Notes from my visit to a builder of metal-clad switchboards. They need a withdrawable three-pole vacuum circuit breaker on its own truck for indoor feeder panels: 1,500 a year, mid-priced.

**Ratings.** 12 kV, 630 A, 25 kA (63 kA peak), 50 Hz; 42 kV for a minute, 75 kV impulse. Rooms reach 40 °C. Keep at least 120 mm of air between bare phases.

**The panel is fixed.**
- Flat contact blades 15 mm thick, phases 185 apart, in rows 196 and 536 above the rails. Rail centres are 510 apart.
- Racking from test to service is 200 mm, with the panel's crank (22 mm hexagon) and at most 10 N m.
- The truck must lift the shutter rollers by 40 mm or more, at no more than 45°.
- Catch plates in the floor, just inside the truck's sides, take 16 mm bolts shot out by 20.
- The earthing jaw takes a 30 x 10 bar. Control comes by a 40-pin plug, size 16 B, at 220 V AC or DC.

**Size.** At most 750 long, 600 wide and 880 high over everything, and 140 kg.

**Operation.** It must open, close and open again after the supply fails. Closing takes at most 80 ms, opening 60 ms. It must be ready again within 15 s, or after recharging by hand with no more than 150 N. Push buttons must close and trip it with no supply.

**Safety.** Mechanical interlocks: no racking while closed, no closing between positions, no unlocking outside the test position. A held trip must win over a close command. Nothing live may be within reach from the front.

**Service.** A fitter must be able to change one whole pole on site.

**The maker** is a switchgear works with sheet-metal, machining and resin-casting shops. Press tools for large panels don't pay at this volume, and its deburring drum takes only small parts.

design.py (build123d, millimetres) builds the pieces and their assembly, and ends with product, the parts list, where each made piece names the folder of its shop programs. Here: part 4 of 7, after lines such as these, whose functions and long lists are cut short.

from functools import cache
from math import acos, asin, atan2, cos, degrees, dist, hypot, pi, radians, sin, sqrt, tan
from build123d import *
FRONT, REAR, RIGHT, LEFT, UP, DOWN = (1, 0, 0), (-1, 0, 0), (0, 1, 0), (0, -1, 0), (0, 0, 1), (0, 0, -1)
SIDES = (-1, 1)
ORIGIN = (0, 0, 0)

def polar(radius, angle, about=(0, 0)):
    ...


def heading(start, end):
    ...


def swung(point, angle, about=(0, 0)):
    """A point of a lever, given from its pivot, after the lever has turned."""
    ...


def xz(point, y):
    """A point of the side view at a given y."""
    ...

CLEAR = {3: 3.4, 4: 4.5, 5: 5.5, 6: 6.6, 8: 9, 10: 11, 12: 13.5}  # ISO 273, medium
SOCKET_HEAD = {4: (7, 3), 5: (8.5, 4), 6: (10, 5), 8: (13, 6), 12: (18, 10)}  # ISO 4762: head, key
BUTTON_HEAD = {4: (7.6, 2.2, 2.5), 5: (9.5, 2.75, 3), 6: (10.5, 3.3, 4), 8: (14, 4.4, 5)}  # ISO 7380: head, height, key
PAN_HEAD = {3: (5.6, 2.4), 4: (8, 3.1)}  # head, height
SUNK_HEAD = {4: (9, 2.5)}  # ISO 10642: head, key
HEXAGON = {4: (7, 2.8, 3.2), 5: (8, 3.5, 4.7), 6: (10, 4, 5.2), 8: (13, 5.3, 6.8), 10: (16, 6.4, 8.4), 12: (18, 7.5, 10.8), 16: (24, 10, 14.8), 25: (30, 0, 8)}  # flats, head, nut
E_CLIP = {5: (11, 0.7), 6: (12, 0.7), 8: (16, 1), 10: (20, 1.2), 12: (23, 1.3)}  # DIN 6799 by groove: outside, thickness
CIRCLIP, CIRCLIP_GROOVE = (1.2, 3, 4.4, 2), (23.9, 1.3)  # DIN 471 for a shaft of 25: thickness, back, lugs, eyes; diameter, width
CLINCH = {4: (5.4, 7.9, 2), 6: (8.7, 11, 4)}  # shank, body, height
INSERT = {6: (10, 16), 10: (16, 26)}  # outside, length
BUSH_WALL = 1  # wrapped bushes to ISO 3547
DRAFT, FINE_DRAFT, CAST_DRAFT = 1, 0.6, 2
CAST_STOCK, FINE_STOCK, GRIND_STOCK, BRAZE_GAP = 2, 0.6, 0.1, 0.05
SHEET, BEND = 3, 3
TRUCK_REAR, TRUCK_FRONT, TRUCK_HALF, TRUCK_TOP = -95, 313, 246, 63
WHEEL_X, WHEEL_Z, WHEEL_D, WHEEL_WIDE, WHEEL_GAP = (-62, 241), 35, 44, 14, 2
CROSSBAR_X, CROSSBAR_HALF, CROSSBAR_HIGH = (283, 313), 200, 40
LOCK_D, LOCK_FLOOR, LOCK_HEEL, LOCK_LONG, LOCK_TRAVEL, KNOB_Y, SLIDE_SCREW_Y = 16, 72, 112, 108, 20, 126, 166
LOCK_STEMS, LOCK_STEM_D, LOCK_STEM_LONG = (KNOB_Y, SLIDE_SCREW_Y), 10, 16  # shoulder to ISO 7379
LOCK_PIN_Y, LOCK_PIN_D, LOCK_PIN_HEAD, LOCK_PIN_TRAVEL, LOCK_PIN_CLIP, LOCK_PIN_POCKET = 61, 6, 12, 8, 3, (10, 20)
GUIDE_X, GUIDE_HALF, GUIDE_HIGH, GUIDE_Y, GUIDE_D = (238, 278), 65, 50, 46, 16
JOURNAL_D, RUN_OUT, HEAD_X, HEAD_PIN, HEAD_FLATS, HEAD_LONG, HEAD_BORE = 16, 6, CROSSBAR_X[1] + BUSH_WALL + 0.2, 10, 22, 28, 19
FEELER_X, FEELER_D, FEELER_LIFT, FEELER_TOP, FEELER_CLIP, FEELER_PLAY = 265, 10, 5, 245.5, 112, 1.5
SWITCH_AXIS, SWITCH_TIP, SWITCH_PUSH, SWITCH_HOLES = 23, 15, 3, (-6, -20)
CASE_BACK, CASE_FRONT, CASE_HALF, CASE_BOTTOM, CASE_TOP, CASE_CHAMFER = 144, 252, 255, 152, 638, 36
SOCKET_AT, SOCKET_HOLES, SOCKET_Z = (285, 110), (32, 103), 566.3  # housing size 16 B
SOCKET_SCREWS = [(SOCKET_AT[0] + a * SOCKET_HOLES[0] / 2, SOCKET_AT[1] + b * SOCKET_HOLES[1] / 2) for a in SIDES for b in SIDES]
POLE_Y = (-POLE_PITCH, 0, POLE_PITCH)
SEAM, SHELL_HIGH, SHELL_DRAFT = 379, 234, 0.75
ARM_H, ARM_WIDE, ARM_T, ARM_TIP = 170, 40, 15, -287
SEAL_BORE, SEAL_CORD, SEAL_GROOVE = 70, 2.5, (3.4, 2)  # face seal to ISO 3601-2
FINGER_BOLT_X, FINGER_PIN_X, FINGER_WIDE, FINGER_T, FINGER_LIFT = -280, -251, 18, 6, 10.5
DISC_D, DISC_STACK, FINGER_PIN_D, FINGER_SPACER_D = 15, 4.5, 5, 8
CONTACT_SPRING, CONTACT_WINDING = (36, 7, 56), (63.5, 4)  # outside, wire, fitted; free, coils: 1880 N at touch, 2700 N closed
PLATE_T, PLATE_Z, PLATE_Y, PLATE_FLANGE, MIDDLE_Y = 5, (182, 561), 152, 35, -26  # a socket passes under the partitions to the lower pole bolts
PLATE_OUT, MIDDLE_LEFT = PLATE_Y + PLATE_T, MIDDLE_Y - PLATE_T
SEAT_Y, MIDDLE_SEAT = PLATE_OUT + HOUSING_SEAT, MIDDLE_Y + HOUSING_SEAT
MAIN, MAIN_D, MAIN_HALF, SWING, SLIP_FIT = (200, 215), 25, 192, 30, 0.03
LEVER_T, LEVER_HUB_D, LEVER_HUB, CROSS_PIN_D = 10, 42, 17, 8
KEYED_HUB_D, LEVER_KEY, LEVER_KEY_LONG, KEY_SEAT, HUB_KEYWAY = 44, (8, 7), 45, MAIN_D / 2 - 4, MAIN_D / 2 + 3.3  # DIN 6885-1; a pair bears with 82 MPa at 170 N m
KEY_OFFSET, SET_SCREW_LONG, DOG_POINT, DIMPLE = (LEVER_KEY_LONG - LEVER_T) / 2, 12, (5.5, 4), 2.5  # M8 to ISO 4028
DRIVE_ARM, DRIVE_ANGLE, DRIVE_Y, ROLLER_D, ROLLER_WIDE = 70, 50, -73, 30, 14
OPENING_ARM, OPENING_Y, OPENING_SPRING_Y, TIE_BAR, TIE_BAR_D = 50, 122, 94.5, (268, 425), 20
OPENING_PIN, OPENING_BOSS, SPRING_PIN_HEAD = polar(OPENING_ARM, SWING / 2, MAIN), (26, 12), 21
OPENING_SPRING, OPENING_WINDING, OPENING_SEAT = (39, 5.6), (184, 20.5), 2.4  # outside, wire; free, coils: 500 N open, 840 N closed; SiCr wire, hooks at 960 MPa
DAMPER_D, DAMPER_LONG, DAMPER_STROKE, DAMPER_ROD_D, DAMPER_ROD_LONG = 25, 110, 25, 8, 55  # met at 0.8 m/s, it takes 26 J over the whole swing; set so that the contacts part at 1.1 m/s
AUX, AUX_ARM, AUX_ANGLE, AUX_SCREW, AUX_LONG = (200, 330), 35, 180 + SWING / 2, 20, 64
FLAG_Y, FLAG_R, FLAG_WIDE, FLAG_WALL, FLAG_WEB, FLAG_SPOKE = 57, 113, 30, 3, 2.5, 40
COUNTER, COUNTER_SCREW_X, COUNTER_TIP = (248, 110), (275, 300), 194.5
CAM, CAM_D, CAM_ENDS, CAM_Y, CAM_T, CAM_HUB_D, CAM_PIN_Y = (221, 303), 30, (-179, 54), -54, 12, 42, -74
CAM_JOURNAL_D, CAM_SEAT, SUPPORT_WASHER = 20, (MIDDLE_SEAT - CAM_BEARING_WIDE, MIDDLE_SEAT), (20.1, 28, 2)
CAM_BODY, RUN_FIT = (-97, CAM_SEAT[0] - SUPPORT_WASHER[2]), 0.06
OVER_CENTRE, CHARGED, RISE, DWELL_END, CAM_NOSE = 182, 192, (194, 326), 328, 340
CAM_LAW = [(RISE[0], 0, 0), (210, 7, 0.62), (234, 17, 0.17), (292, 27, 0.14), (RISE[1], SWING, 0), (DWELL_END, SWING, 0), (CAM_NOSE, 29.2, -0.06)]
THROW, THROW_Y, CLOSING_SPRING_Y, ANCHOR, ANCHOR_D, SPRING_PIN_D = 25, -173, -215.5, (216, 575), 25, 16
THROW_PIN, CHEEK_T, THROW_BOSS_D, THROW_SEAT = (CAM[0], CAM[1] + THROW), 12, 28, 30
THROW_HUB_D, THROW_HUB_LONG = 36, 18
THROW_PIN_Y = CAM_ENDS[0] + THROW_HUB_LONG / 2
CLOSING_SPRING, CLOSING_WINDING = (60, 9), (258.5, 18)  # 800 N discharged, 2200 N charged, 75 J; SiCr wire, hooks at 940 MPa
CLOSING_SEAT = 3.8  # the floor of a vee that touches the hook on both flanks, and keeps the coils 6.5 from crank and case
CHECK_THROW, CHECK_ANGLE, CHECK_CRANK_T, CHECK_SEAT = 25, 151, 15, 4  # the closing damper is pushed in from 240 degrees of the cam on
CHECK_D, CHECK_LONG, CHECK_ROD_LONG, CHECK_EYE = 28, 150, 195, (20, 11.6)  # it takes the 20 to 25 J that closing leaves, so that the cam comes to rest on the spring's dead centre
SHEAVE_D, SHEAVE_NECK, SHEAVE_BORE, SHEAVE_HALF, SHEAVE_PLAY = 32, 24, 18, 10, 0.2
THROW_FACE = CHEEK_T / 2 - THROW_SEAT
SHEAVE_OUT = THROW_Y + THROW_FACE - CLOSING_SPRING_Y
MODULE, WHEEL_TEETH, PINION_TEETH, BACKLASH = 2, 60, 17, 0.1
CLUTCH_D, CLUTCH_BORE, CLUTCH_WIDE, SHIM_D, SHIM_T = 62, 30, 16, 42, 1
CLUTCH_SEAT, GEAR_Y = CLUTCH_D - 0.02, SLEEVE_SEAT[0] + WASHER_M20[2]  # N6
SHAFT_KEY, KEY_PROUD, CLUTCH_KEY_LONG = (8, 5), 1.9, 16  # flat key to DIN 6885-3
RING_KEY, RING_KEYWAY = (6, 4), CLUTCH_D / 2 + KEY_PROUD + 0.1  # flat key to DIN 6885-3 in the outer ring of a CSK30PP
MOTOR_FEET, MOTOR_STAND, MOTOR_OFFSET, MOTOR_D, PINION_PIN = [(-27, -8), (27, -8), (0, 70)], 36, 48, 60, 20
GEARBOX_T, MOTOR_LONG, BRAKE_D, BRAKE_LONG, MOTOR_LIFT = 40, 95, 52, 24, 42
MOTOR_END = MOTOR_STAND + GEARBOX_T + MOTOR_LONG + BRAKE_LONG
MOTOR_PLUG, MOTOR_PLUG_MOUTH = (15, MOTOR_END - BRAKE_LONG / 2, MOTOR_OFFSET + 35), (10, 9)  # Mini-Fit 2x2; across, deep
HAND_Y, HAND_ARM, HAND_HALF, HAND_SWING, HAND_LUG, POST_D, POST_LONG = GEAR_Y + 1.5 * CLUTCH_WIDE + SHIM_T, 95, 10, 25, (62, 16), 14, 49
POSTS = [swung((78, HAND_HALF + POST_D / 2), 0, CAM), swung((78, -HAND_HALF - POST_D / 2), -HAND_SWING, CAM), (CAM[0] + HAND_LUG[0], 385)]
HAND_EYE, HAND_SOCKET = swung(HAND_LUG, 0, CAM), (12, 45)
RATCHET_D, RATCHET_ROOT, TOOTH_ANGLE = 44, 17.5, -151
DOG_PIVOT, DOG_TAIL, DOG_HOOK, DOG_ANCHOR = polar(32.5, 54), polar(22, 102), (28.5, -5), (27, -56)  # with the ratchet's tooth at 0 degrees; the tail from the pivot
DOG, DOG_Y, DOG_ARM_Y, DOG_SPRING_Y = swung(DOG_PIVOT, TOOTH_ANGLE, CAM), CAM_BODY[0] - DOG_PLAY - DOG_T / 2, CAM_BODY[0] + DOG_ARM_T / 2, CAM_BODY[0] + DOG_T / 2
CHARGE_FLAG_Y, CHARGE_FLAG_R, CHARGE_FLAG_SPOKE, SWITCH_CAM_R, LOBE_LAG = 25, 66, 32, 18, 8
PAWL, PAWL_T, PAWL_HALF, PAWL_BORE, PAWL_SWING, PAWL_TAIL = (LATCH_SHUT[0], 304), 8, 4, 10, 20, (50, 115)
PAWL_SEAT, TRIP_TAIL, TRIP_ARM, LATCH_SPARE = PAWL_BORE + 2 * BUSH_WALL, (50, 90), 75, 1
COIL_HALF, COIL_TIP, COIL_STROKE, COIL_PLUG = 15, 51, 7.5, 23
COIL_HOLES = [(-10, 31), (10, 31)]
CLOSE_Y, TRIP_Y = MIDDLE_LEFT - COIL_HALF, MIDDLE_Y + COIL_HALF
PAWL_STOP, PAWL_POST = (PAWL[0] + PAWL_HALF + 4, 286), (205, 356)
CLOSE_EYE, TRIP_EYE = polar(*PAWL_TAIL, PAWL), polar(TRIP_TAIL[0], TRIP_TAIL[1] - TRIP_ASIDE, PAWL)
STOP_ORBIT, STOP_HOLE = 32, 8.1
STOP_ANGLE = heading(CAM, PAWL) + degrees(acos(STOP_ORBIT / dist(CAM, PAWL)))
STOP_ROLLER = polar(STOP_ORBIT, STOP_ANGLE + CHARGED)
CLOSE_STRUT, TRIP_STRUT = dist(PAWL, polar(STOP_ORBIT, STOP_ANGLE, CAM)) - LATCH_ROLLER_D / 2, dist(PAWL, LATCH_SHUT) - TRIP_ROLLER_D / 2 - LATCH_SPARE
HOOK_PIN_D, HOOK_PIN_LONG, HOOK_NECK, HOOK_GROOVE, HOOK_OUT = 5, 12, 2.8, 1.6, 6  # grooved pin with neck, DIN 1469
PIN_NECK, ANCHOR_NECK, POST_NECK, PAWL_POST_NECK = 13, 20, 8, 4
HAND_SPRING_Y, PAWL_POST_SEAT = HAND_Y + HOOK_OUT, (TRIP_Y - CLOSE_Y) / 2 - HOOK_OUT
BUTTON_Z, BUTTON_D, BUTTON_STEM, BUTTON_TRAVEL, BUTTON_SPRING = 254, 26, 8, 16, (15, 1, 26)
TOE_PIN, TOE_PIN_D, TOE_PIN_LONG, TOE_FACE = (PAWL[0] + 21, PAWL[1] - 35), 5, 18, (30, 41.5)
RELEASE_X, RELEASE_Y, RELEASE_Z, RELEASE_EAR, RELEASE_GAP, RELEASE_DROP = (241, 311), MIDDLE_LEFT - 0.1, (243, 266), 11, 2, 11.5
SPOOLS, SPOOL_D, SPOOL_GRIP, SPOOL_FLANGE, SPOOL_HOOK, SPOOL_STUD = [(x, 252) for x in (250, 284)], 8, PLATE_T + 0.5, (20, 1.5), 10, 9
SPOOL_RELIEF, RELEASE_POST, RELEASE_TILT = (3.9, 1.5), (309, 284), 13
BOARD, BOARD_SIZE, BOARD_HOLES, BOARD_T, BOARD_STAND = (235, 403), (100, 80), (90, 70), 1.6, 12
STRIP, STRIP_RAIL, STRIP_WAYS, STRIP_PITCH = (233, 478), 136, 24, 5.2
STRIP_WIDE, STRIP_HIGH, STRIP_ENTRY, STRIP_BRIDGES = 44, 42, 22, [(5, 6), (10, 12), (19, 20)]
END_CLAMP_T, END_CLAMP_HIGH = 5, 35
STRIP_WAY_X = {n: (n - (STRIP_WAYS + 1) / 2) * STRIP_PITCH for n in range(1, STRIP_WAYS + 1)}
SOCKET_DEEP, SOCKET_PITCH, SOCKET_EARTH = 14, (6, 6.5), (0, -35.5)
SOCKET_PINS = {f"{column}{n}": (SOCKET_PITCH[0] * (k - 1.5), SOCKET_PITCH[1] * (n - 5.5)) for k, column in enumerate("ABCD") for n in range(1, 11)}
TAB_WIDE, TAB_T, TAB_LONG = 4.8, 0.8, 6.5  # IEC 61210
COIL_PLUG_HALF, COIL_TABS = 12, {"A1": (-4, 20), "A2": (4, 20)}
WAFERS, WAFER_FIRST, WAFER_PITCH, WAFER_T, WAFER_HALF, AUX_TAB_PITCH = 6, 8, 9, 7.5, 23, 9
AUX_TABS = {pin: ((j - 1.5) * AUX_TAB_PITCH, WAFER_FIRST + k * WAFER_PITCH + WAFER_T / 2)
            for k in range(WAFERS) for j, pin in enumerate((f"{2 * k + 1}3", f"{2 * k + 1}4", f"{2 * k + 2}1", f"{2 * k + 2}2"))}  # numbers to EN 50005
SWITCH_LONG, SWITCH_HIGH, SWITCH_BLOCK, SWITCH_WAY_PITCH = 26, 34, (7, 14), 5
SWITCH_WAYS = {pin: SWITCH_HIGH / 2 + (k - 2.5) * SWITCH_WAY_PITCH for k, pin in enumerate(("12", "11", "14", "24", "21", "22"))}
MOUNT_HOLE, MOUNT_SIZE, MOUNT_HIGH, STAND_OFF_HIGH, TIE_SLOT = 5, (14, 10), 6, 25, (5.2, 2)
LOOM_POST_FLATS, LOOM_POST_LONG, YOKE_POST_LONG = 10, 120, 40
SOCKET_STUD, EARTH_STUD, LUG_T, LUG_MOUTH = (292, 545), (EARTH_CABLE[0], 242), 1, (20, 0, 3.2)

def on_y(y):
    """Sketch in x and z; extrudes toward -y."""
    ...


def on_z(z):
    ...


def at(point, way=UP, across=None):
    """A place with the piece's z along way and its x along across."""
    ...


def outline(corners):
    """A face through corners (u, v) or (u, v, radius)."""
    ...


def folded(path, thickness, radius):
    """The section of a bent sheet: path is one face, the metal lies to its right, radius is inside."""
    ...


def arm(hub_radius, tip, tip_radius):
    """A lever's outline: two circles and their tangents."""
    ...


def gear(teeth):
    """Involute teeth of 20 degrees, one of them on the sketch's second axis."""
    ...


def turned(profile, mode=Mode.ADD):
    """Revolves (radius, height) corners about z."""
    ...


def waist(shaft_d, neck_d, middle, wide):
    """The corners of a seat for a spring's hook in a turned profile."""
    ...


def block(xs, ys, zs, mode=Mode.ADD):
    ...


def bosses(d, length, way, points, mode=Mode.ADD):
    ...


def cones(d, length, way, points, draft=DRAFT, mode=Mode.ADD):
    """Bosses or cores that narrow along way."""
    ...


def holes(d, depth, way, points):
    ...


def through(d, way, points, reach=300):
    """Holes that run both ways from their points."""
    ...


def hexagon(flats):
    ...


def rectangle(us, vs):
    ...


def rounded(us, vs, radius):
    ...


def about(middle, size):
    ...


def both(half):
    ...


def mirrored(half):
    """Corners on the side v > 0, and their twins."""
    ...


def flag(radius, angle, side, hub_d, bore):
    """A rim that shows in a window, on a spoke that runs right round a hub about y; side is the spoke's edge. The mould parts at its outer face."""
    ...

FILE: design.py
def make_damper_crank():
    """Works the closing damper; the shoulder screw stands in its counterbore."""
    pin = polar(CHECK_THROW, CHECK_ANGLE)
    with BuildPart() as crank:
        extrude(Plane.XZ * arm(THROW_HUB_D / 2, pin, 10), CHECK_CRANK_T / 2, both=True)
        through(CAM_JOURNAL_D, RIGHT, [ORIGIN])
        through(8, RIGHT, [xz(pin, 0)])
        holes(LOCK_STEM_D, CHECK_SEAT, LEFT, [xz(pin, CHECK_CRANK_T / 2)])
        through(CROSS_PIN_D, FRONT, [ORIGIN])
    return crank.part


def cam_law(turn):
    """The main shaft's swing at a turn of the cam: steep across the gap, flat through the wipe, so that the contacts meet at 0.6 m/s and the spring can't stall."""
    turn = min(max(turn, RISE[0]), CAM_NOSE)
    (start, low, first), (end, high, last) = next(pair for pair in zip(CAM_LAW, CAM_LAW[1:]) if turn <= pair[1][0])
    done = (turn - start) / (end - start)
    return low + (high - low) * done**2 * (3 - 2 * done) + (end - start) * done * (1 - done) * (first * (1 - done) - last * done)


def roller_on_cam(turn):
    """The roller's centre as the cam sees it."""
    centre = polar(DRIVE_ARM, DRIVE_ANGLE - cam_law(turn), MAIN)
    return Vector(polar(dist(CAM, centre), heading(CAM, centre) + turn))


def cam_point(turn, stock):
    along = (roller_on_cam(turn + 0.01) - roller_on_cam(turn - 0.01)).normalized()
    return roller_on_cam(turn) + Vector(-along.Y, along.X) * (ROLLER_D / 2 - stock)


def make_closing_cam(cast=False):
    """Base circle while the spring is charged, then rise, dwell, a slope that sets the main shaft down on the trip pawl, and a drop that leaves the roller free to return."""
    point = lambda turn: cam_point(turn, FINE_STOCK * cast)
    nose, root = point(CAM_NOSE + 0.5 + cast), point(2 * cast - 39)
    with BuildPart() as cam:
        with BuildSketch(on_y(CAM_Y)) as face:
            with BuildLine():
                ThreePointArc(root, point(90), point(RISE[0]))
                Spline(*[point(turn) for turn in range(RISE[0], CAM_NOSE, 4)], nose)
                Line(nose, root)
            make_face()
            fillet(face.vertices().sort_by_distance(nose)[0], 1.5)
            fillet(face.vertices().sort_by_distance(root)[0], 5)
        extrude(amount=CAM_T, dir=LEFT)
        bosses(CAM_HUB_D, CAM_Y - CAM_T - CAM_PIN_Y + 8, LEFT, [(0, CAM_Y - CAM_T, 0)])
        fillet(cam.edges(Select.LAST).filter_by(GeomType.CIRCLE).sort_by(Axis.Y)[-1], 1.5)
        if not cast:
            through(CAM_D, RIGHT, [ORIGIN])
            through(STOP_HOLE, RIGHT, [xz(STOP_ROLLER, 0)])
            through(CROSS_PIN_D, FRONT, [(0, CAM_PIN_Y, 0)])
    return cam.part


def make_spring_crank(cast=False):
    """Its nose bears on the left bearing's inner ring."""
    hub, nose, face = THROW_HUB_D / 2, FINE_STOCK * cast - SEAT_Y - THROW_Y, CHEEK_T / 2
    end = THROW_HUB_LONG - face
    with BuildPart() as crank:
        extrude(Plane.XZ * arm(hub + 2, (0, THROW), THROW_BOSS_D / 2 + 2), face, both=True)
        bosses(THROW_BOSS_D, -THROW_FACE, LEFT, [(0, 0, THROW)])
        fillet(crank.edges(Select.LAST).filter_by(GeomType.CIRCLE).sort_by(Axis.Y)[-1], 1.5)
        revolve(outline([(0, 0), (hub + 1.5, 0), (hub + 1.5, face), (hub, face, 1.5), (hub, end, 1), (13.5, end, 1), (13.5, nose), (0, nose)]), Axis.Y)
        if not cast:
            through(CAM_JOURNAL_D, RIGHT, [ORIGIN])
            through(SPRING_PIN_D, RIGHT, [(0, 0, THROW)])
            through(CROSS_PIN_D, FRONT, [(0, THROW_PIN_Y - THROW_Y, 0)])
    return crank.part


def make_crank_pin(stock=0):
    """Pressed into the spring crank up to its shoulder, at z = 0."""
    seat, journal, head = SPRING_PIN_D / 2 + 0.02 + stock, SHEAVE_BORE / 2 - 0.03 + stock, SHEAVE_OUT + SHEAVE_HALF + SHEAVE_PLAY
    with BuildPart() as pin:
        turned([(0, -THROW_SEAT), (seat - 0.5, -THROW_SEAT), (seat, 1 - THROW_SEAT), (seat, 0), (journal, 0), (journal, head), (SHEAVE_NECK / 2, head),
                (SHEAVE_NECK / 2, head + 2), (SHEAVE_NECK / 2 - 1, head + 3), (0, head + 3)])
    return pin.part


def make_spring_sheave():
    """Lies in the closing spring's hook, at z = 0, while the crank pin turns in it."""
    bore, neck, r, foot = SHEAVE_BORE / 2, SHEAVE_NECK / 2, SHEAVE_D / 2, SHEAVE_PLAY - SHEAVE_OUT
    with BuildPart() as sheave:
        turned([(bore, foot), (neck, foot), (neck, -SHEAVE_HALF, 1), (r, -SHEAVE_HALF), *waist(SHEAVE_D, SHEAVE_NECK, 0, CLOSING_SEAT), (r, SHEAVE_HALF), (bore, SHEAVE_HALF)])
    return sheave.part


def toothed(teeth, hobbed):
    return gear(teeth) if hobbed else Face(Wire.make_circle(MODULE * (teeth + 2) / 2))


def make_gear_wheel(hobbed=True):
    """Its flanks bear 870 MPa at the motor's rated torque, and are nitrided like the pinion's; the bore is ground afterwards."""
    with BuildPart() as wheel:
        extrude(toothed(WHEEL_TEETH, hobbed), CLUTCH_WIDE, dir=UP)
        through(CLUTCH_SEAT - 2 * GRIND_STOCK * (not hobbed), UP, [ORIGIN])
        if hobbed:
            block((0, RING_KEYWAY), both(RING_KEY[0] / 2), (0, CLUTCH_WIDE), Mode.SUBTRACT)
    return wheel.part


def make_pinion(hobbed=True):
    with BuildPart() as pinion:
        extrude(on_z(-1) * toothed(PINION_TEETH, hobbed), CLUTCH_WIDE + 2, dir=UP)
        turned([(0, 0), (13.5, 0), (13.5, CLUTCH_WIDE + 1), (12, CLUTCH_WIDE + 1, 1), (12, PINION_PIN + 5, 0.5), (0, PINION_PIN + 5)])
        through(12, UP, [ORIGIN])
        through(5, RIGHT, [(0, 0, PINION_PIN)])
    return pinion.part


def make_hand_lever(cast=False):
    """Rides on a one-way bearing; a 12 mm bar with two flats goes into its socket to pump the spring up."""
    with BuildPart() as hand:
        with BuildSketch(Plane.XZ) as side:
            Circle(CLUTCH_D / 2 + 9)
            add(rounded((0, HAND_ARM), both(HAND_HALF), 2))
            fillet(side.vertices().group_by(Axis.X)[0], 8)
        extrude(amount=CLUTCH_WIDE / 2, both=True)
        extrude(Plane.XZ * rounded(about(HAND_LUG[0], 12), (0, HAND_LUG[1] + 6), 5), PAWL_T / 2, both=True)
        fillet(hand.edges(Select.LAST).group_by(Axis.Z)[0], 1)
        through(CLUTCH_SEAT - 0.9 * cast, RIGHT, [ORIGIN])
        if not cast:
            block(both(RING_KEY[0] / 2), both(CLUTCH_WIDE / 2), (0, RING_KEYWAY), Mode.SUBTRACT)
            through(HOOK_PIN_D, RIGHT, [xz(HAND_LUG, 0)])
            holes(*HAND_SOCKET, REAR, [(HAND_ARM, 0, 0)])
    return hand.part


def make_charge_flag(drilled=True):
    """Comes up behind its window when the spring is charged; its lobe stops the motor just past dead centre."""
    web, hub_d, top = -FLAG_WIDE / 2, 27, SWITCH_CAM_R + SWITCH_PUSH
    tail, lobe = CHARGE_FLAG_Y + web - MIDDLE_SEAT, CHARGE_FLAG_Y + web - MIDDLE_Y - SWITCH_AXIS + 3
    with BuildPart() as charge:
        flag(CHARGE_FLAG_R, CHARGED, [(2 * CHARGE_FLAG_R, CHARGE_FLAG_SPOKE / 2)], hub_d, CAM_JOURNAL_D)
        for corners, taper, mode in (([(6, 11.5), (14.5, 10.5, 3), (top, 1, 1.5)], FINE_DRAFT, Mode.ADD), ([(6, 9.5), (13.3, 8.6, 1), (top - 2, 0.5, 0.8)], -FINE_DRAFT, Mode.SUBTRACT)):
            wedge = outline([(*swung(corner[:2], CHARGED + LOBE_LAG + 180), *corner[2:]) for corner in mirrored(corners)])
            extrude(on_y(web) * wedge, lobe, taper=taper, mode=mode)
        cones(hub_d, tail, LEFT, [(0, web, 0)], FINE_DRAFT)
        cones(CAM_JOURNAL_D + 0.1, tail, LEFT, [(0, web, 0)], -FINE_DRAFT, Mode.SUBTRACT)
        if drilled:
            through(4, FRONT, [ORIGIN], reach=20)
    return charge.part


def pawl(tail, limbs):
    """A pawl about y as it stands when latched: bushed hub, tail for the spring, and its own limbs."""
    shapes = [arm(11, polar(*tail), 5.5), *limbs]
    side = (Sketch() + shapes).face()
    roots = [corner for corner in side.vertices() if all(dist(corner, own) > 0.01 for shape in shapes for own in shape.vertices())]
    extrude(Plane.XZ * side.fillet_2d(1.5, roots), PAWL_T / 2, both=True)
    through(PAWL_SEAT, RIGHT, [ORIGIN])
    through(HOOK_PIN_D, RIGHT, [xz(polar(*tail), 0)])


def strut(angle, length, edges):
    """A limb whose end is an arc about the pivot, so that the load can't turn it."""
    tips = [swung((sqrt(length**2 - v**2), v), angle) for v in (edges[0], sum(edges) / 2, edges[1])]
    roots = [swung((0, v), angle) for v in edges]
    return Face(Wire([Edge.make_line(roots[0], tips[0]), Edge.make_three_point_arc(*tips), Edge.make_line(tips[2], roots[1]), Edge.make_line(roots[1], roots[0])]))


def make_close_pawl(stock=0):
    """The face of its toe stands upright at the end of the button's stroke, so that it never pushes the release bar's pin off."""
    roller, face = polar(STOP_ORBIT, STOP_ANGLE, CAM), TOE_PIN[0] - PAWL[0] - BUTTON_TRAVEL + RELEASE_GAP - TOE_PIN_D / 2 - 0.1
    instep, tip = (swung((face, -drop), PAWL_SWING) for drop in TOE_FACE)
    with BuildPart() as close:
        heel = strut(-90, PAWL[1] - FEELER_TOP - FEELER_PLAY, (-6, PAWL_HALF))  # the raised interlock rod bars it
        toe = outline([(0, instep[1]), (*instep, 2), (*tip, 0.8), (0, tip[1])])
        pawl(PAWL_TAIL, [strut(heading(PAWL, roller), CLOSE_STRUT + stock, (-7, 2.5)), heel, toe, rounded((0, 28), both(PAWL_HALF), 2)])
    return close.part


def make_release_bar():
    """Its pin passes the close button's push to the pawl's toe. A closed breaker holds the pin under the toe, and it comes up again only after the button is let go."""
    (rear, front), (bottom, top) = RELEASE_X, RELEASE_Z
    with BuildPart() as bar:
        extrude(on_z(bottom) * folded([(rear, RELEASE_Y), (front, RELEASE_Y), (front, DRIVE_Y - LEVER_T / 2)], SHEET, BEND), top - bottom)
        fillet(bar.edges().filter_by(Axis.Y).group_by(Axis.X)[0], 6)
        extrude(on_y(RELEASE_Y) * rounded(about(TOE_PIN[0], RELEASE_EAR), (bottom + 1, TOE_PIN[1] + RELEASE_EAR / 2), 5), SHEET)
        through(5.1, RIGHT, [xz(point, 0) for point in SPOOLS])
        through(TOE_PIN_D, RIGHT, [xz(TOE_PIN, 0)])
    return bar.part


def make_release_spool():
    """Carries the release bar, at z = 0, through the middle partition; the front one takes the spring's hook."""
    r, (flange_d, flange_t), post, end = SPOOL_D / 2, SPOOL_FLANGE, HOOK_PIN_D / 2, SPOOL_HOOK + 2.5
    neck, run_out = SPOOL_RELIEF[0] / 2, -SPOOL_RELIEF[1]
    with BuildPart() as spool:
        turned([*shank(5, SPOOL_STUD)[:-1], (2.5, run_out), (neck, run_out), (neck, 0), (r, 0), (r, SPOOL_GRIP), (flange_d / 2, SPOOL_GRIP), (flange_d / 2, SPOOL_GRIP + flange_t),
                (post, SPOOL_GRIP + flange_t), *waist(HOOK_PIN_D, HOOK_NECK, SPOOL_HOOK, 1), (post, end), (0, end)])
    return spool.part


def make_trip_pawl(stock=0):
    """Props 1900 N, and 4.5 kN as the roller lands; the coil frees it with 46 N on the upright arm, the button with 67 N."""
    with BuildPart() as trip:
        pawl(TRIP_TAIL, [strut(-90, TRIP_STRUT + stock, both(PAWL_HALF)), rounded(both(PAWL_HALF), (0, TRIP_ARM + 5), 2)])
    return trip.part


def make_control_board():
    # fuses, varistors, trip circuit supervision, anti-pump relay and screw terminals
    with BuildPart() as board:
        with BuildSketch():
            Rectangle(*BOARD_SIZE)
            with GridLocations(*BOARD_HOLES, 2, 2):
                Circle(1.6, mode=Mode.SUBTRACT)
        extrude(amount=BOARD_T)
    return board.part


# ================================================================ springs at their fitted length, the coils drawn as a tube
LOCK_SPRING, LOCK_WINDING = (14, 1.2, LOCK_HEEL - LOCK_FLOOR), (58, 9)
LOCK_PIN_SEATS = (GUIDE_X[1] + LOCK_PIN_CLIP + E_CLIP[5][1], CROSSBAR_X[0] + LOCK_PIN_POCKET[1])
LOCK_PIN_SPRING, LOCK_PIN_WINDING = (9, 0.8, LOCK_PIN_SEATS[1] - LOCK_PIN_SEATS[0]), (37, 9)
FEELER_SEAT = FEELER_CLIP + E_CLIP[8][1]
FEELER_SPRING, FEELER_WINDING = (14, 1, CASE_BOTTOM - FEELER_SEAT), (60, 10)
PAWL_SPRING, CLOSE_WINDING = (12, 1.2), (46, 18)
TRIP_SPRING, TRIP_WINDING = (12, 1.4), (57, 26)
RELEASE_SPRING, RELEASE_WINDING = (6, 0.7), (33, 33)
DOG_SPRING, DOG_WINDING = (6, 0.7), (21.5, 14.5)
HAND_SPRING, HAND_WINDING = (14, 1.2), (57.5, 22)
BUTTON_WINDING = (28, 5)
HOOK_PINS = {
    "closing": (xz(THROW_PIN, CLOSING_SPRING_Y), xz(ANCHOR, CLOSING_SPRING_Y)),
    "opening": (xz(OPENING_PIN, OPENING_SPRING_Y), xz(TIE_BAR, OPENING_SPRING_Y)),
    "hand": (xz(HAND_EYE, HAND_SPRING_Y), xz(POSTS[2], HAND_SPRING_Y)),
    "close": (xz(CLOSE_EYE, CLOSE_Y + HOOK_OUT), xz(PAWL_POST, CLOSE_Y + HOOK_OUT)),
    "trip": (xz(TRIP_EYE, TRIP_Y - HOOK_OUT), xz(PAWL_POST, TRIP_Y - HOOK_OUT)),
    "release": (xz(SPOOLS[1], RELEASE_Y + SPOOL_HOOK), xz(RELEASE_POST, RELEASE_Y + SPOOL_HOOK)),
    "dog": tuple(xz(swung(point, TOOTH_ANGLE, CAM), DOG_SPRING_Y) for point in (DOG_HOOK, polar(*DOG_ANCHOR))),
}


def hooked(name, wire, necks):
    """The crowns of a spring's two hooks, which lie round the necks of its pins."""
    start, end = map(Vector, HOOK_PINS[name])
    way = (end - start).normalized()
    return name, (tuple(start - way * (necks[0] / 2 + wire)), tuple(end + way * (necks[1] / 2 + wire)))


HOOKS = dict([hooked("closing", CLOSING_SPRING[1], (SHEAVE_NECK, ANCHOR_NECK)), hooked("opening", OPENING_SPRING[1], (PIN_NECK, PIN_NECK)),
              hooked("hand", HAND_SPRING[1], (HOOK_NECK, POST_NECK)), hooked("release", RELEASE_SPRING[1], (HOOK_NECK, HOOK_NECK)), hooked("dog", DOG_SPRING[1], (HOOK_NECK, HOOK_NECK)),
              hooked("close", PAWL_SPRING[1], (HOOK_NECK, PAWL_POST_NECK)), hooked("trip", TRIP_SPRING[1], (HOOK_NECK, PAWL_POST_NECK))])


def coil_spring(outside, wire, length):
    return make_ring(outside - 2 * wire, outside, length)


def hooked_spring(outside, wire, length):
    """The length counts over the hooks; both open toward +x."""
    r, eye = (outside - wire) / 2, outside / 2
    with BuildPart() as spring:
        with BuildSketch(on_z(eye)):
            with Locations((r, 0)):
                Circle(wire / 2 - 0.01)
        revolve(axis=Axis((0, 0, eye), RIGHT), revolution_arc=180)
        bosses(wire - 0.02, r, UP, [(-r, 0, eye)])
        mirror(about=on_z(length / 2))
        turned([(eye - wire, eye + r), (eye, eye + r), (eye, length - eye - r), (eye - wire, length - eye - r)])
    return spring.part


def make_contact_spring():
    return coil_spring(*CONTACT_SPRING)


def make_closing_spring():
    return hooked_spring(*CLOSING_SPRING, dist(*HOOKS["closing"]))


def make_opening_spring():
    return hooked_spring(*OPENING_SPRING, dist(*HOOKS["opening"]))


def make_hand_spring():
    return hooked_spring(*HAND_SPRING, dist(*HOOKS["hand"]))


def make_close_pawl_spring():
    return hooked_spring(*PAWL_SPRING, dist(*HOOKS["close"]))


def make_trip_pawl_spring():
    return hooked_spring(*TRIP_SPRING, dist(*HOOKS["trip"]))


def make_release_spring():
    return hooked_spring(*RELEASE_SPRING, dist(*HOOKS["release"]))


def make_dog_spring():
    return hooked_spring(*DOG_SPRING, dist(*HOOKS["dog"]))


def make_lock_pin_spring():
    return coil_spring(*LOCK_PIN_SPRING)


def make_button_spring():
    return coil_spring(*BUTTON_SPRING)


def make_lock_spring():
    return coil_spring(*LOCK_SPRING)


def make_interlock_spring():
    return coil_spring(*FEELER_SPRING)


# ================================================================ bought parts
@cache
def make_ring(bore, outside, height):
    with BuildPart() as ring:
        with BuildSketch():
            Circle(outside / 2)
            Circle(bore / 2, mode=Mode.SUBTRACT)
        extrude(amount=height)
    return ring.part


def shank(d, length):
    lead = min(0.12 * d, 0.6)
    return [(0, -length), (d / 2 - lead, -length), (d / 2, lead - length), (d / 2, 0)]


@cache
def make_socket_screw(d, length):
    head, key = SOCKET_HEAD[d]
    with BuildPart() as screw:
        turned([*shank(d, length), (head / 2, 0), (head / 2, 0.9 * d), (head / 2 - 0.1 * d, d), (0, d)])
        extrude(on_z(d) * hexagon(key), -0.55 * d, mode=Mode.SUBTRACT)
    return screw.part


@cache
def make_button_screw(d, length):
    head, high, key = BUTTON_HEAD[d]
    with BuildPart() as screw:
        turned([*shank(d, length), (head / 2, 0), (head / 2, 0.15 * high), (0.34 * head, high, 0.7 * high), (0, high)])
        extrude(on_z(high) * hexagon(key), -0.6 * high, mode=Mode.SUBTRACT)
    return screw.part


def make_shoulder_screw():
    """ISO 7379, M8; z = 0 at the shoulder's end."""
    r, top = LOCK_STEM_D / 2, LOCK_STEM_LONG + 7
    with BuildPart() as screw:
        turned([*shank(8, 13), (r, 0), (r, LOCK_STEM_LONG), (8, LOCK_STEM_LONG), (8, top, 0.8), (0, top)])
        extrude(on_z(top) * hexagon(5), -4, mode=Mode.SUBTRACT)
    return screw.part


def make_sunk_screw(d, length):
    head, key = SUNK_HEAD[d]
    with BuildPart() as screw:
        turned([*shank(d, length)[:-1], (d / 2, (d - head) / 2), (head / 2, 0), (0, 0)])
        extrude(hexagon(key), -0.45 * d, mode=Mode.SUBTRACT)
    return screw.part


def make_pan_screw(d, length):
    head, high = PAN_HEAD[d]
    with BuildPart() as screw:
        turned([*shank(d, length), (head / 2, 0), (head / 2, high, high / 2), (0, high)])
        for half_x, half_y in ((head / 4, d / 10), (d / 10, head / 4)):
            block(both(half_x), both(half_y), (high / 2, high), Mode.SUBTRACT)
    return screw.part


def hexagon_blank(flats, high):
    """A hexagon with its corners chamfered."""
    extrude(hexagon(flats), high)
    turned([(0, 0), (flats / 2 - 0.05, 0), (0.6 * flats, 0.07 * flats), (0.6 * flats, high - 0.07 * flats), (flats / 2 - 0.05, high), (0, high)], Mode.INTERSECT)


@cache
def make_hex_bolt(d, length):
    with BuildPart() as bolt:
        hexagon_blank(*HEXAGON[d][:2])
        turned([*shank(d, length), (0, 0)])
    return bolt.part


@cache
def make_nut(d, high=None, collar=0):
    flats, _, usual = HEXAGON[d]
    with BuildPart() as nut:
        hexagon_blank(flats, high or usual)
        if collar:
            bosses(flats - 1, collar, UP, [(0, 0, usual)])
        through(d, UP, [ORIGIN])
    return nut.part


@cache
def make_clinch_nut(d):
    neck, body, high = CLINCH[d]
    with BuildPart() as nut:
        turned([(d / 2, -0.9), (neck / 2, -0.9), (neck / 2, 0), (body / 2, 0), (body / 2, high), (d / 2, high)])
    return nut.part


@cache
def make_e_clip(size):
    outside, thick = E_CLIP[size]
    with BuildPart() as clip:
        add(make_ring(size, outside, thick))
        block((0, outside), both(0.4 * size), (0, thick), Mode.SUBTRACT)
    return clip.part


def make_circlip():
    """As it sits in its groove; the band narrows from its back toward the lugs."""
    (thick, back, lug, eye), r = CIRCLIP, CIRCLIP_GROOVE[0] / 2
    with BuildPart() as clip:
        with BuildSketch():
            with Locations((-back / 4, 0)):
                Circle(r + 3 * back / 4)
            add(rounded((0, r + lug), both(lug + eye / 2), eye))
            Circle(r, mode=Mode.SUBTRACT)
            add(rectangle((0, r + lug), both(eye / 2)), mode=Mode.SUBTRACT)
            with Locations(*[(r + eye, v) for v in both((lug + eye) / 2)]):
                Circle(eye / 2, mode=Mode.SUBTRACT)
        extrude(amount=thick)
    return clip.part


@cache
def make_insert(d, bored=True):
    """Blind brass insert for casting in; z = 0 at its mouth."""
    outside, length = INSERT[d]
    with BuildPart() as insert:
        turned([(0, -length), (outside / 2, -length, 1.5), *waist(outside, outside - 1.6, -length / 2, 3), (outside / 2, 0), (0, 0)])
        if bored:
            holes(d, length - 3, DOWN, [ORIGIN])
    return insert.part


def make_disc_springs():
    """Five disc springs in series, as they sit under the bolt."""
    step = DISC_STACK / 5
    with BuildPart() as stack:
        rim = [(DISC_D / 2 - 0.6 * (k % 2), k * step / 2) for k in range(11)]
        turned([(2.6, 0), *rim, (2.6, DISC_STACK)])
    return stack.part


def make_sleeve_seal():
    with BuildPart() as seal:
        Torus((SEAL_BORE + SEAL_CORD) / 2, SEAL_CORD / 2)
    return seal.part


def make_freewheel_outer():
    with BuildPart() as ring:
        half = CLUTCH_WIDE / 2
        turned([(CLUTCH_D / 2, -half), (CLUTCH_D / 2, half), (21.5, half), (21.5, 4.1), (26.1, 4.1), (26.1, -4.1), (21.5, -4.1), (21.5, -half)])
        block((CLUTCH_D / 2 + KEY_PROUD - RING_KEY[1], CLUTCH_D), both(RING_KEY[0] / 2), both(half), Mode.SUBTRACT)
    return ring.part


def make_freewheel_inner():
    with BuildPart() as ring:
        Cylinder(21.4, CLUTCH_WIDE)
        Cylinder(26, 8)
        through(CLUTCH_BORE, UP, [ORIGIN])
        block((0, CLUTCH_BORE / 2 + KEY_PROUD + 0.1), both(SHAFT_KEY[0] / 2), both(CLUTCH_WIDE / 2), Mode.SUBTRACT)
    return ring.part

def make_key(wide, high):
    """Lies along z, with its back at x = 0."""
    with BuildPart() as key:
        block((-high, 0), both(wide / 2), both(CLUTCH_KEY_LONG / 2))
    return key.part


def make_lever_key():
    """Lies along x, on z = 0."""
    with BuildPart() as key:
        with BuildSketch():
            SlotOverall(LEVER_KEY_LONG, LEVER_KEY[0])
        extrude(amount=LEVER_KEY[1])
    return key.part


def make_set_screw():
    """z = 0 at the dog point."""
    r, long = DOG_POINT[0] / 2, DOG_POINT[1]
    with BuildPart() as screw:
        turned([(0, 0), (r, 0), (r, long), (4, long + 0.6), (4, SET_SCREW_LONG - 0.6), (3.4, SET_SCREW_LONG), (0, SET_SCREW_LONG)])
        extrude(on_z(SET_SCREW_LONG) * hexagon(4), -4, mode=Mode.SUBTRACT)
    return screw.part


def make_roller_stud(d, wide, length):
    """The stud of a needle track roller; z = 0 is the face that bears on the lever."""
    with BuildPart() as stud:
        turned([*shank(d, length), (0.8 * d, 0), (0.8 * d, wide + 1.2), (0, wide + 1.2)])
        extrude(on_z(wide + 1.2) * hexagon(d / 2), -4, mode=Mode.SUBTRACT)
    return stud.part


def make_gearmotor():
    """Series motor on a flat spur gearbox; its brake holds a partly charged spring. y = 0 at its three feet, the output on the y axis."""
    (x, y, z), (wide, deep) = MOTOR_PLUG, MOTOR_PLUG_MOUTH
    with BuildPart() as motor:
        extrude(on_y(MOTOR_STAND) * rounded(both(35), (-22, MOTOR_OFFSET + 35), 10), -GEARBOX_T)
        bosses(MOTOR_D, MOTOR_LONG, RIGHT, [(0, MOTOR_STAND + GEARBOX_T, MOTOR_OFFSET)])
        bosses(BRAKE_D, BRAKE_LONG, LEFT, [(0, MOTOR_END, MOTOR_OFFSET)])
        extrude(on_y(y) * rounded(both(x), (MOTOR_OFFSET, z + wide), 2), wide, both=True)  # terminal box
        block((x - deep, x), about(y, wide), about(z, wide), Mode.SUBTRACT)
        bosses(12, MOTOR_STAND, RIGHT, [xz(foot, 0) for foot in MOTOR_FEET])
        holes(6, 15, RIGHT, [xz(foot, 0) for foot in MOTOR_FEET])
        holes(12.05, 30, RIGHT, [(0, MOTOR_STAND, 0)])
    return motor.part


def make_motor_shaft():
    with BuildPart() as shaft:
        bosses(12, MOTOR_STAND + 30 - PLATE_Y - GEAR_Y, UP, [ORIGIN])
        through(5, RIGHT, [(0, 0, PINION_PIN)])
    return shaft.part


def make_coil():
    """Push solenoid about z, with its foot toward -y and its rectifier plug toward +y."""
    with BuildPart() as coil:
        extrude(rounded(both(COIL_HALF), both(COIL_HALF), 2), 25, both=True)
        block(both(COIL_HALF), (-COIL_HALF, 2 - COIL_HALF), (-25, COIL_HOLES[0][1] + 6))
        extrude(on_y(COIL_PLUG) * rounded(both(7), both(COIL_PLUG_HALF), 0.5), COIL_PLUG - COIL_HALF)
        for x, y in COIL_TABS.values():
            block(about(x, TAB_WIDE), about(y, TAB_T), (COIL_PLUG_HALF, COIL_PLUG_HALF + TAB_LONG))
        through(CLEAR[4], RIGHT, [xz(hole, 0) for hole in COIL_HOLES])
        through(6.1, UP, [ORIGIN])
    return coil.part


def make_coil_plunger():
    tip, head = -COIL_TIP, 25 + COIL_STROKE
    with BuildPart() as plunger:
        turned([(0, tip), (3, tip, 2.9), (3, -27), (4.5, -27), (4.5, -25), (3, -25), (3, head), (4.5, head), (4.5, head + 2), (0, head + 2)])
    return plunger.part


def make_limit_switch():
    """Stands on z = 0, with its plunger toward +x. The shrouded screw terminals on its back take a wire from either side."""
    deep, wide = SWITCH_BLOCK
    with BuildPart() as switch:
        extrude(rounded((-SWITCH_LONG, 0), both(13), 2), SWITCH_HIGH)
        block((-SWITCH_LONG - deep, -SWITCH_LONG), both(wide / 2), (1, SWITCH_HIGH - 1))
        through(3.6, RIGHT, [(-SWITCH_LONG - deep / 2, 0, z) for z in SWITCH_WAYS.values()])
        holes(3, deep / 2, FRONT, [(-SWITCH_LONG - deep, 0, z) for z in SWITCH_WAYS.values()])
        holes(6.1, 12 + SWITCH_PUSH + 1, REAR, [(0, 0, SWITCH_AXIS)])
        holes(4, 10, UP, [(x, 0, 0) for x in SWITCH_HOLES])
    return switch.part


@cache
def make_plunger(length, d=6):
    """z = 0 at the rounded tip."""
    with BuildPart() as plunger:
        turned([(0, 0), (d / 2, 0, 2), (d / 2, length), (0, length)])
    return plunger.part


def make_auxiliary_switch():
    """Cam switch of six wafers, each with a make and a break contact and its four tabs toward the front; it draws off between partition and case."""
    with BuildPart() as switch:
        extrude(rounded(both(19), both(25), 4), AUX_LONG)
        for k in range(WAFERS):
            extrude(on_z(WAFER_FIRST + k * WAFER_PITCH) * rounded(both(WAFER_HALF), both(18), 2), WAFER_T)
        for v, z in AUX_TABS.values():
            block((WAFER_HALF, WAFER_HALF + TAB_LONG), about(v, TAB_WIDE), about(z, TAB_T))
        holes(10.05, 30, UP, [ORIGIN])
        holes(5, 10, UP, [(0, v, 0) for v in both(AUX_SCREW)])
    return switch.part


def make_auxiliary_shaft():
    with BuildPart() as shaft:
        bosses(10, PLATE_OUT + 30 - OPENING_Y + 6, UP, [(0, 0, -6)])
        through(3, RIGHT, [ORIGIN])
    return shaft.part


def make_damper():
    with BuildPart() as damper:
        bosses(DAMPER_D, DAMPER_LONG, UP, [ORIGIN])
        holes(DAMPER_ROD_D + 0.1, DAMPER_ROD_LONG, UP, [ORIGIN])
    return damper.part


def damper_eye():
    """About y, for a shoulder screw."""
    outside, wide = CHECK_EYE
    bosses(outside, wide, RIGHT, [(0, -wide / 2, 0)])
    through(LOCK_STEM_D + RUN_FIT, RIGHT, [ORIGIN])


def make_closing_damper():
    """Brakes only when it is pushed in fast; z = 0 at its eye."""
    with BuildPart() as damper:
        turned([(0, 0), (5, 0), (5, 16), (CHECK_D / 2, 16, 3), (CHECK_D / 2, CHECK_LONG, 2), (0, CHECK_LONG)])
        holes(DAMPER_ROD_D + 0.1, CHECK_LONG - 40, DOWN, [(0, 0, CHECK_LONG)])
        damper_eye()
    return damper.part


def make_closing_damper_rod():
    with BuildPart() as rod:
        bosses(DAMPER_ROD_D, CHECK_ROD_LONG, UP, [ORIGIN])
        damper_eye()
    return rod.part


def make_counter():
    """Stroke counter, with its plunger on z and its figures toward +x."""
    with BuildPart() as counter:
        extrude(rounded((-10, 66), both(17), 2), 30)
        block((65, 66), both(13), (12, 22), Mode.SUBTRACT)
        holes(6.1, 22, DOWN, [(0, 0, 30)])
        holes(4, 10, UP, [(x - COUNTER[0], 0, 0) for x in COUNTER_SCREW_X])
    return counter.part


def make_control_socket():
    """Bulkhead housing of size 16 B with a 40-pin insert, of which 29 are wired; the crimp contacts click in from below, beside the earth terminal."""
    with BuildPart() as socket:
        extrude(rounded(both(21.5), both(56.5), 4), 4)
        extrude(rounded(both(21.5), both(46.5), 5), 29)
        extrude(rounded(both(17), both(39), 3), -SOCKET_DEEP)
        extrude(on_z(29) * rounded(both(17.5), both(42), 3), -16, mode=Mode.SUBTRACT)
        bosses(1.6, 12, UP, [(*pin, 13) for pin in SOCKET_PINS.values()])
        for d, points in ((3.6, SOCKET_PINS.values()), (5, [SOCKET_EARTH])):
            holes(d, 10, UP, [(*point, -SOCKET_DEEP) for point in points])
        for s in SIDES:
            bosses(6, 4, (s, 0, 0), [(s * 21.5, v, 20) for v in both(22)])
        through(CLEAR[4], UP, [(x - SOCKET_AT[0], y - SOCKET_AT[1], 0) for x, y in SOCKET_SCREWS])
    return socket.part


def make_terminal_rail():
    """Hat rail 35 x 7.5 to EN 60715, along x."""
    with BuildPart() as rail:
        half = [(13.5, 0), (13.5, 6.5), (17.5, 6.5), (17.5, 7.5), (12.5, 7.5), (12.5, 1)]
        extrude(Plane.YZ * outline(half + [(-v, z) for v, z in half[::-1]]), STRIP_RAIL / 2, both=True)
        with BuildSketch():
            with GridLocations(25, 0, 5, 1):
                SlotOverall(15, 5.3)
        extrude(amount=1, mode=Mode.SUBTRACT)
    return rail.part


def rail_block(high):
    """Section with a foot to EN 60715; z = 0 is the rail's back."""
    edge = STRIP_WIDE / 2
    half = [(17.65, 7.5), (17.65, 6.3), (16.5, 6.3), (17.65, 4), (edge, 4), (edge, high - 10), (edge - 10, high)]
    return Plane.YZ * outline(half + [(-v, z) for v, z in half[::-1]])


def make_end_clamp():
    """Grips the rail beside the terminals, so that they can't slide."""
    with BuildPart() as clamp:
        extrude(rail_block(END_CLAMP_HIGH), END_CLAMP_T / 2, both=True)
    return clamp.part


def make_terminal_strip():
    """Push-in terminals with a wire entry at each end. The last way is earthed through its foot."""
    edge = STRIP_WIDE / 2
    with BuildPart() as strip:
        extrude(rail_block(STRIP_HIGH), STRIP_WAYS * STRIP_PITCH / 2, both=True)
        holes(3.6, 6, DOWN, [(x, v, STRIP_HIGH) for x in STRIP_WAY_X.values() for v in both(7)])
        for s in SIDES:
            holes(4, 10, (0, -s, 0), [(x, s * edge, STRIP_ENTRY) for x in STRIP_WAY_X.values()])
        for first, last in STRIP_BRIDGES:
            block((STRIP_WAY_X[first] - 2, STRIP_WAY_X[last] + 2), both(1.5), (STRIP_HIGH, STRIP_HIGH + 1))
    return strip.part


def make_board_spacer():
    with BuildPart() as spacer:
        extrude(hexagon(5.5), BOARD_STAND)
        turned([*shank(3, PLATE_T), (0, 0)])
        holes(3, 7, DOWN, [(0, 0, BOARD_STAND)])
    return spacer.part


def make_cable_bushing(d, wall):
    r = d / 2
    with BuildPart() as bushing:
        turned([(r - 1.5, -wall - 3), (r - 0.5, -wall - 3), (r + 0.5, -wall - 0.1), (r, -wall - 0.1), (r, 0), (r + 2, 0), (r + 2, 1.5), (r - 1.5, 1.5, 1)])
    return bushing.part


def make_journal_bush():
    """z = 0 under the flange."""
    bore = JOURNAL_D / 2
    seat = bore + BUSH_WALL + 0.01
    with BuildPart() as bush:
        turned([(bore, -11), (seat, -11), (seat, 0), (12, 0), (12, BUSH_WALL), (bore, BUSH_WALL, BUSH_WALL)])
    return bush.part


def make_tie_mount(wall, high=MOUNT_HIGH):
    """The bundle lies along x, and the tie passes under it; the barbed foot snaps into a hole in the wall."""
    (long, wide), (slot, gap), r = MOUNT_SIZE, TIE_SLOT, MOUNT_HOLE / 2
    with BuildPart() as mount:
        extrude(rounded(both(long / 2), both(wide / 2), 2), high)
        block(both(slot / 2), both(wide), about(high - MOUNT_HIGH / 2, gap), Mode.SUBTRACT)
        turned([(0, -wall - 4), (r - 1, -wall - 4), (r + 0.4, -wall - 0.1), (r - 0.05, -wall - 0.1), (r - 0.05, 0), (0, 0)])
        block(both(0.8), both(wide), (-wall - 4, 0), Mode.SUBTRACT)
    return mount.part


def make_loom_post(length):
    """Hexagon spacer to which a loom is tied."""
    with BuildPart() as post:
        hexagon_blank(LOOM_POST_FLATS, length)
        turned([*shank(6, 8), (0, 0)])
        holes(6, 12, DOWN, [(0, 0, length)])
    return post.part


def make_hook_pin():
    """Grooved pin DIN 1469; z = 0 is the middle of its neck."""
    r, neck, half, head = HOOK_PIN_D / 2, HOOK_NECK / 2, HOOK_GROOVE / 2, 1.5 * HOOK_GROOVE
    with BuildPart() as pin:
        turned([(0, head - HOOK_PIN_LONG), (r, head - HOOK_PIN_LONG, 0.5), (r, -half), (neck, -half), (neck, half), (r, half), (r, head, 0.5), (0, head)])
    return pin.part


def make_earth_lug():
    """Ring lug M6, its barrel toward +x."""
    with BuildPart() as lug:
        extrude(arm(6, (12, 0), 3), LUG_T)
        bosses(6, 10, REAR, [LUG_MOUTH])
        through(6.4, UP, [ORIGIN])
    return lug.part


# ================================================================ assembly
def names(piece, count, first=1):
    return [f"{piece}-{k}" for k in range(first, first + count)]


def share(piece, each, k):
    """The copies of a piece that belong to the k-th of several like units."""
    return names(piece, each, k * each + 1)


def put(copies, way=None, travel=40, **more):
    return {"put": [copies] if isinstance(copies, str) else copies, **({"from": way, "travel": travel} if way else {}), **more}


def group(name, steps, way=None, travel=40, **more):
    """Built aside, then put in as one."""
    return [{"group": name, "steps": steps}, put("@" + name, way, travel, **more)]


def copies_in(steps):
    return [c for step in steps for c in (copies_in(step["steps"]) if "group" in step else step["put"]) if c[0] != "@"]


def spanning(start, end):
    way = Vector(end) - Vector(start)
    return Location(Plane(start, way.cross(Vector(RIGHT)), way))


def thread(male, d, pitch, start, end):
    return {"male": male, "d": d, "pitch": pitch, "from": start, "to": end}


def tapped(d, pitch, depth, way, points):
    return [thread(False, d, pitch, point, tuple(Vector(point) + Vector(way) * depth)) for point in points]


def lug_steps(n, screw, way):
    return [put(copy, way) for copy in (f"Earth lug-{n}", f"Lug washer-{n}", screw)]


def interrupter_steps(k):
    """Stacked with braze foil and sealed in the vacuum furnace; the jig sets the contacts' slots over each other."""
    n, (upper_cap, lower_cap), (upper_shield, lower_shield) = k + 1, share("End cap", 2, k), share("Vapour shield", 2, k)
    return [put(f"Moving stem-{n}"), put(f"Bellows shield-{n}", UP), put(f"Moving contact-{n}", UP), put(f"Bellows-{n}", DOWN, 115), put(lower_cap, DOWN, 70),
            put(f"Envelope-{n}", UP, 80), put(lower_shield, UP, 120), put(upper_shield, UP, 70),
            *group(f"fixed end {n}", [put(f"Fixed stem-{n}"), put(upper_cap, DOWN, 80), put(f"Getter-{n}", DOWN), put(f"Contact-{n}", DOWN)], UP, 70)]


def pole_steps(k):
    n, upper, lower = k + 1, 2 * k, 2 * k + 1
    (clamp_washer, riser_washer), (clamp_bolt, riser_bolt) = share("Foil washer", 2, k), share("Foil bolt", 2, k)
    strap = [put(f"Stem clamp-{n}"), put(f"Foil pack-{n}", REAR), put(clamp_washer, REAR), put(clamp_bolt, REAR)]
    rod = [put([f"Spring cup-{n}", f"Rod clevis-{n}"]), put(f"Insulating rod-{n}", FRONT, 60), put(f"Contact spring-{n}", UP, 80), put(f"Piston-{n}", UP),
           put(f"Gland-{n}", UP, 50), put(f"Stem nut-{n}", UP)]
    riser = [put(f"Lower terminal-{n}"), *group(f"strap {n}", strap, RIGHT, 70),
             *group(f"riser bolt {n}", [put(riser_bolt), put(riser_washer, REAR)], path=[(18.2, 0, 0), (0, 50, 0)])]
    core = [*group(f"interrupter {n}", interrupter_steps(k)), put(f"Stem bush-{n}", DOWN, 80), *group(f"riser {n}", riser, DOWN, 50), put(f"Clamp screw-{n}", LEFT),
            *group(f"rod {n}", rod, DOWN, 30)]
    steps = [*group(f"shell {lower + 1}", shell_steps(lower)), *group(f"core {n}", core, UP, 320), put(f"Upper terminal-{n}", UP),
             put(f"Stem washer-{n}", UP), put(f"Stem screw-{n}", UP, 60), put(f"Seam gasket-{n}", UP, 200), *group(f"shell {upper + 1}", shell_steps(upper), UP, 200)]
    for half, way in ((upper, UP), (lower, DOWN)):
        steps += [put(share("Seam washer", 2, half), way, 60), put(share("Seam screw", 2, half), way, 60), put(f"Contact arm-{half + 1}", REAR, 70),
                  put(share("Terminal washer", 4, half), way, 60), put(share("Terminal screw", 4, half), way, 90),
                  *group(f"sleeve {half + 1}", [put(f"Sleeve-{half + 1}"), put(f"Sleeve seal-{half + 1}", FRONT)], REAR, 190),
                  put(share("Sleeve washer", 2, half), REAR, 140), put(share("Sleeve screw", 2, half), REAR, 140)]
        (top, bottom), (top_discs, bottom_discs) = share("Finger", 2, half), share("Disc springs", 2, half)
        steps += [put([f"Finger pin-{half + 1}", f"Finger spacer-{half + 1}"], UP, 25), put(top, UP, 10), put(bottom, DOWN, 10), put(top_discs, UP, 10),
                  put(f"Finger bolt-{half + 1}", UP, 55), put(bottom_discs, DOWN, 15), put(f"Finger nut-{half + 1}", DOWN, 10)]
    return steps + [put(f"Window plug-{n}", DOWN, 60), put(f"Potting-{n}", in_place="poured"),
                    put(f"Pole cap-{n}", UP, 50), put(f"Cap washer-{n}", UP, 130), put(f"Cap screw-{n}", UP, 130)]


def shell_steps(half):
    """A shell is cast round its inserts."""
    return [put(share("Insert M6", 5, half) + share("Insert M10", 2, half)), put(f"Pole shell-{half + 1}", UP, 260)]


def rocker_steps(k):
    outward = (0, OUTBOARD[k], 0)
    return [put(f"Rocker bracket-{k + 1}"), *group(f"bushed rocker {k + 1}", [put(f"Rocker-{k + 1}"), put(share("Pin bush", 3, k)[:2], RIGHT)], DOWN, 50),
            put(f"Fork pin-{k + 1}", outward, 45), put(f"Fork clip-{k + 1}", REAR, 20),
            put(share("Link", 2, k), UP), put(f"Link pin-{k + 1}", outward, 25), put(f"Link clip-{k + 1}", FRONT, 20)]


def housing_steps(n, outward, bearing):
    inward = tuple(-v for v in outward)
    return [put(f"Bearing housing-{n}", outward, 20), put(share("Housing screw", 2, n - 1), outward, 15), put(bearing, inward, 20)]


OUTBOARD, INBOARD = (-1, 1, 1), (1, 1, -1)  # the side from which each pole's pins go in

if __name__ == "__main__":
    poles = [Location((0, y, 0)) for y in POLE_Y]
    halves = [Location((0, y, SEAM), (turn, 0, 0)) for y in POLE_Y for turn in (0, 180)]
    tips = [Location((FINGER_BOLT_X, y, SEAM + h)) for y in POLE_Y for h in (ARM_H, -ARM_H)]
    axles = [at((x, s * TRUCK_HALF, WHEEL_Z), (0, s, 0)) for s in SIDES for x in WHEEL_X]
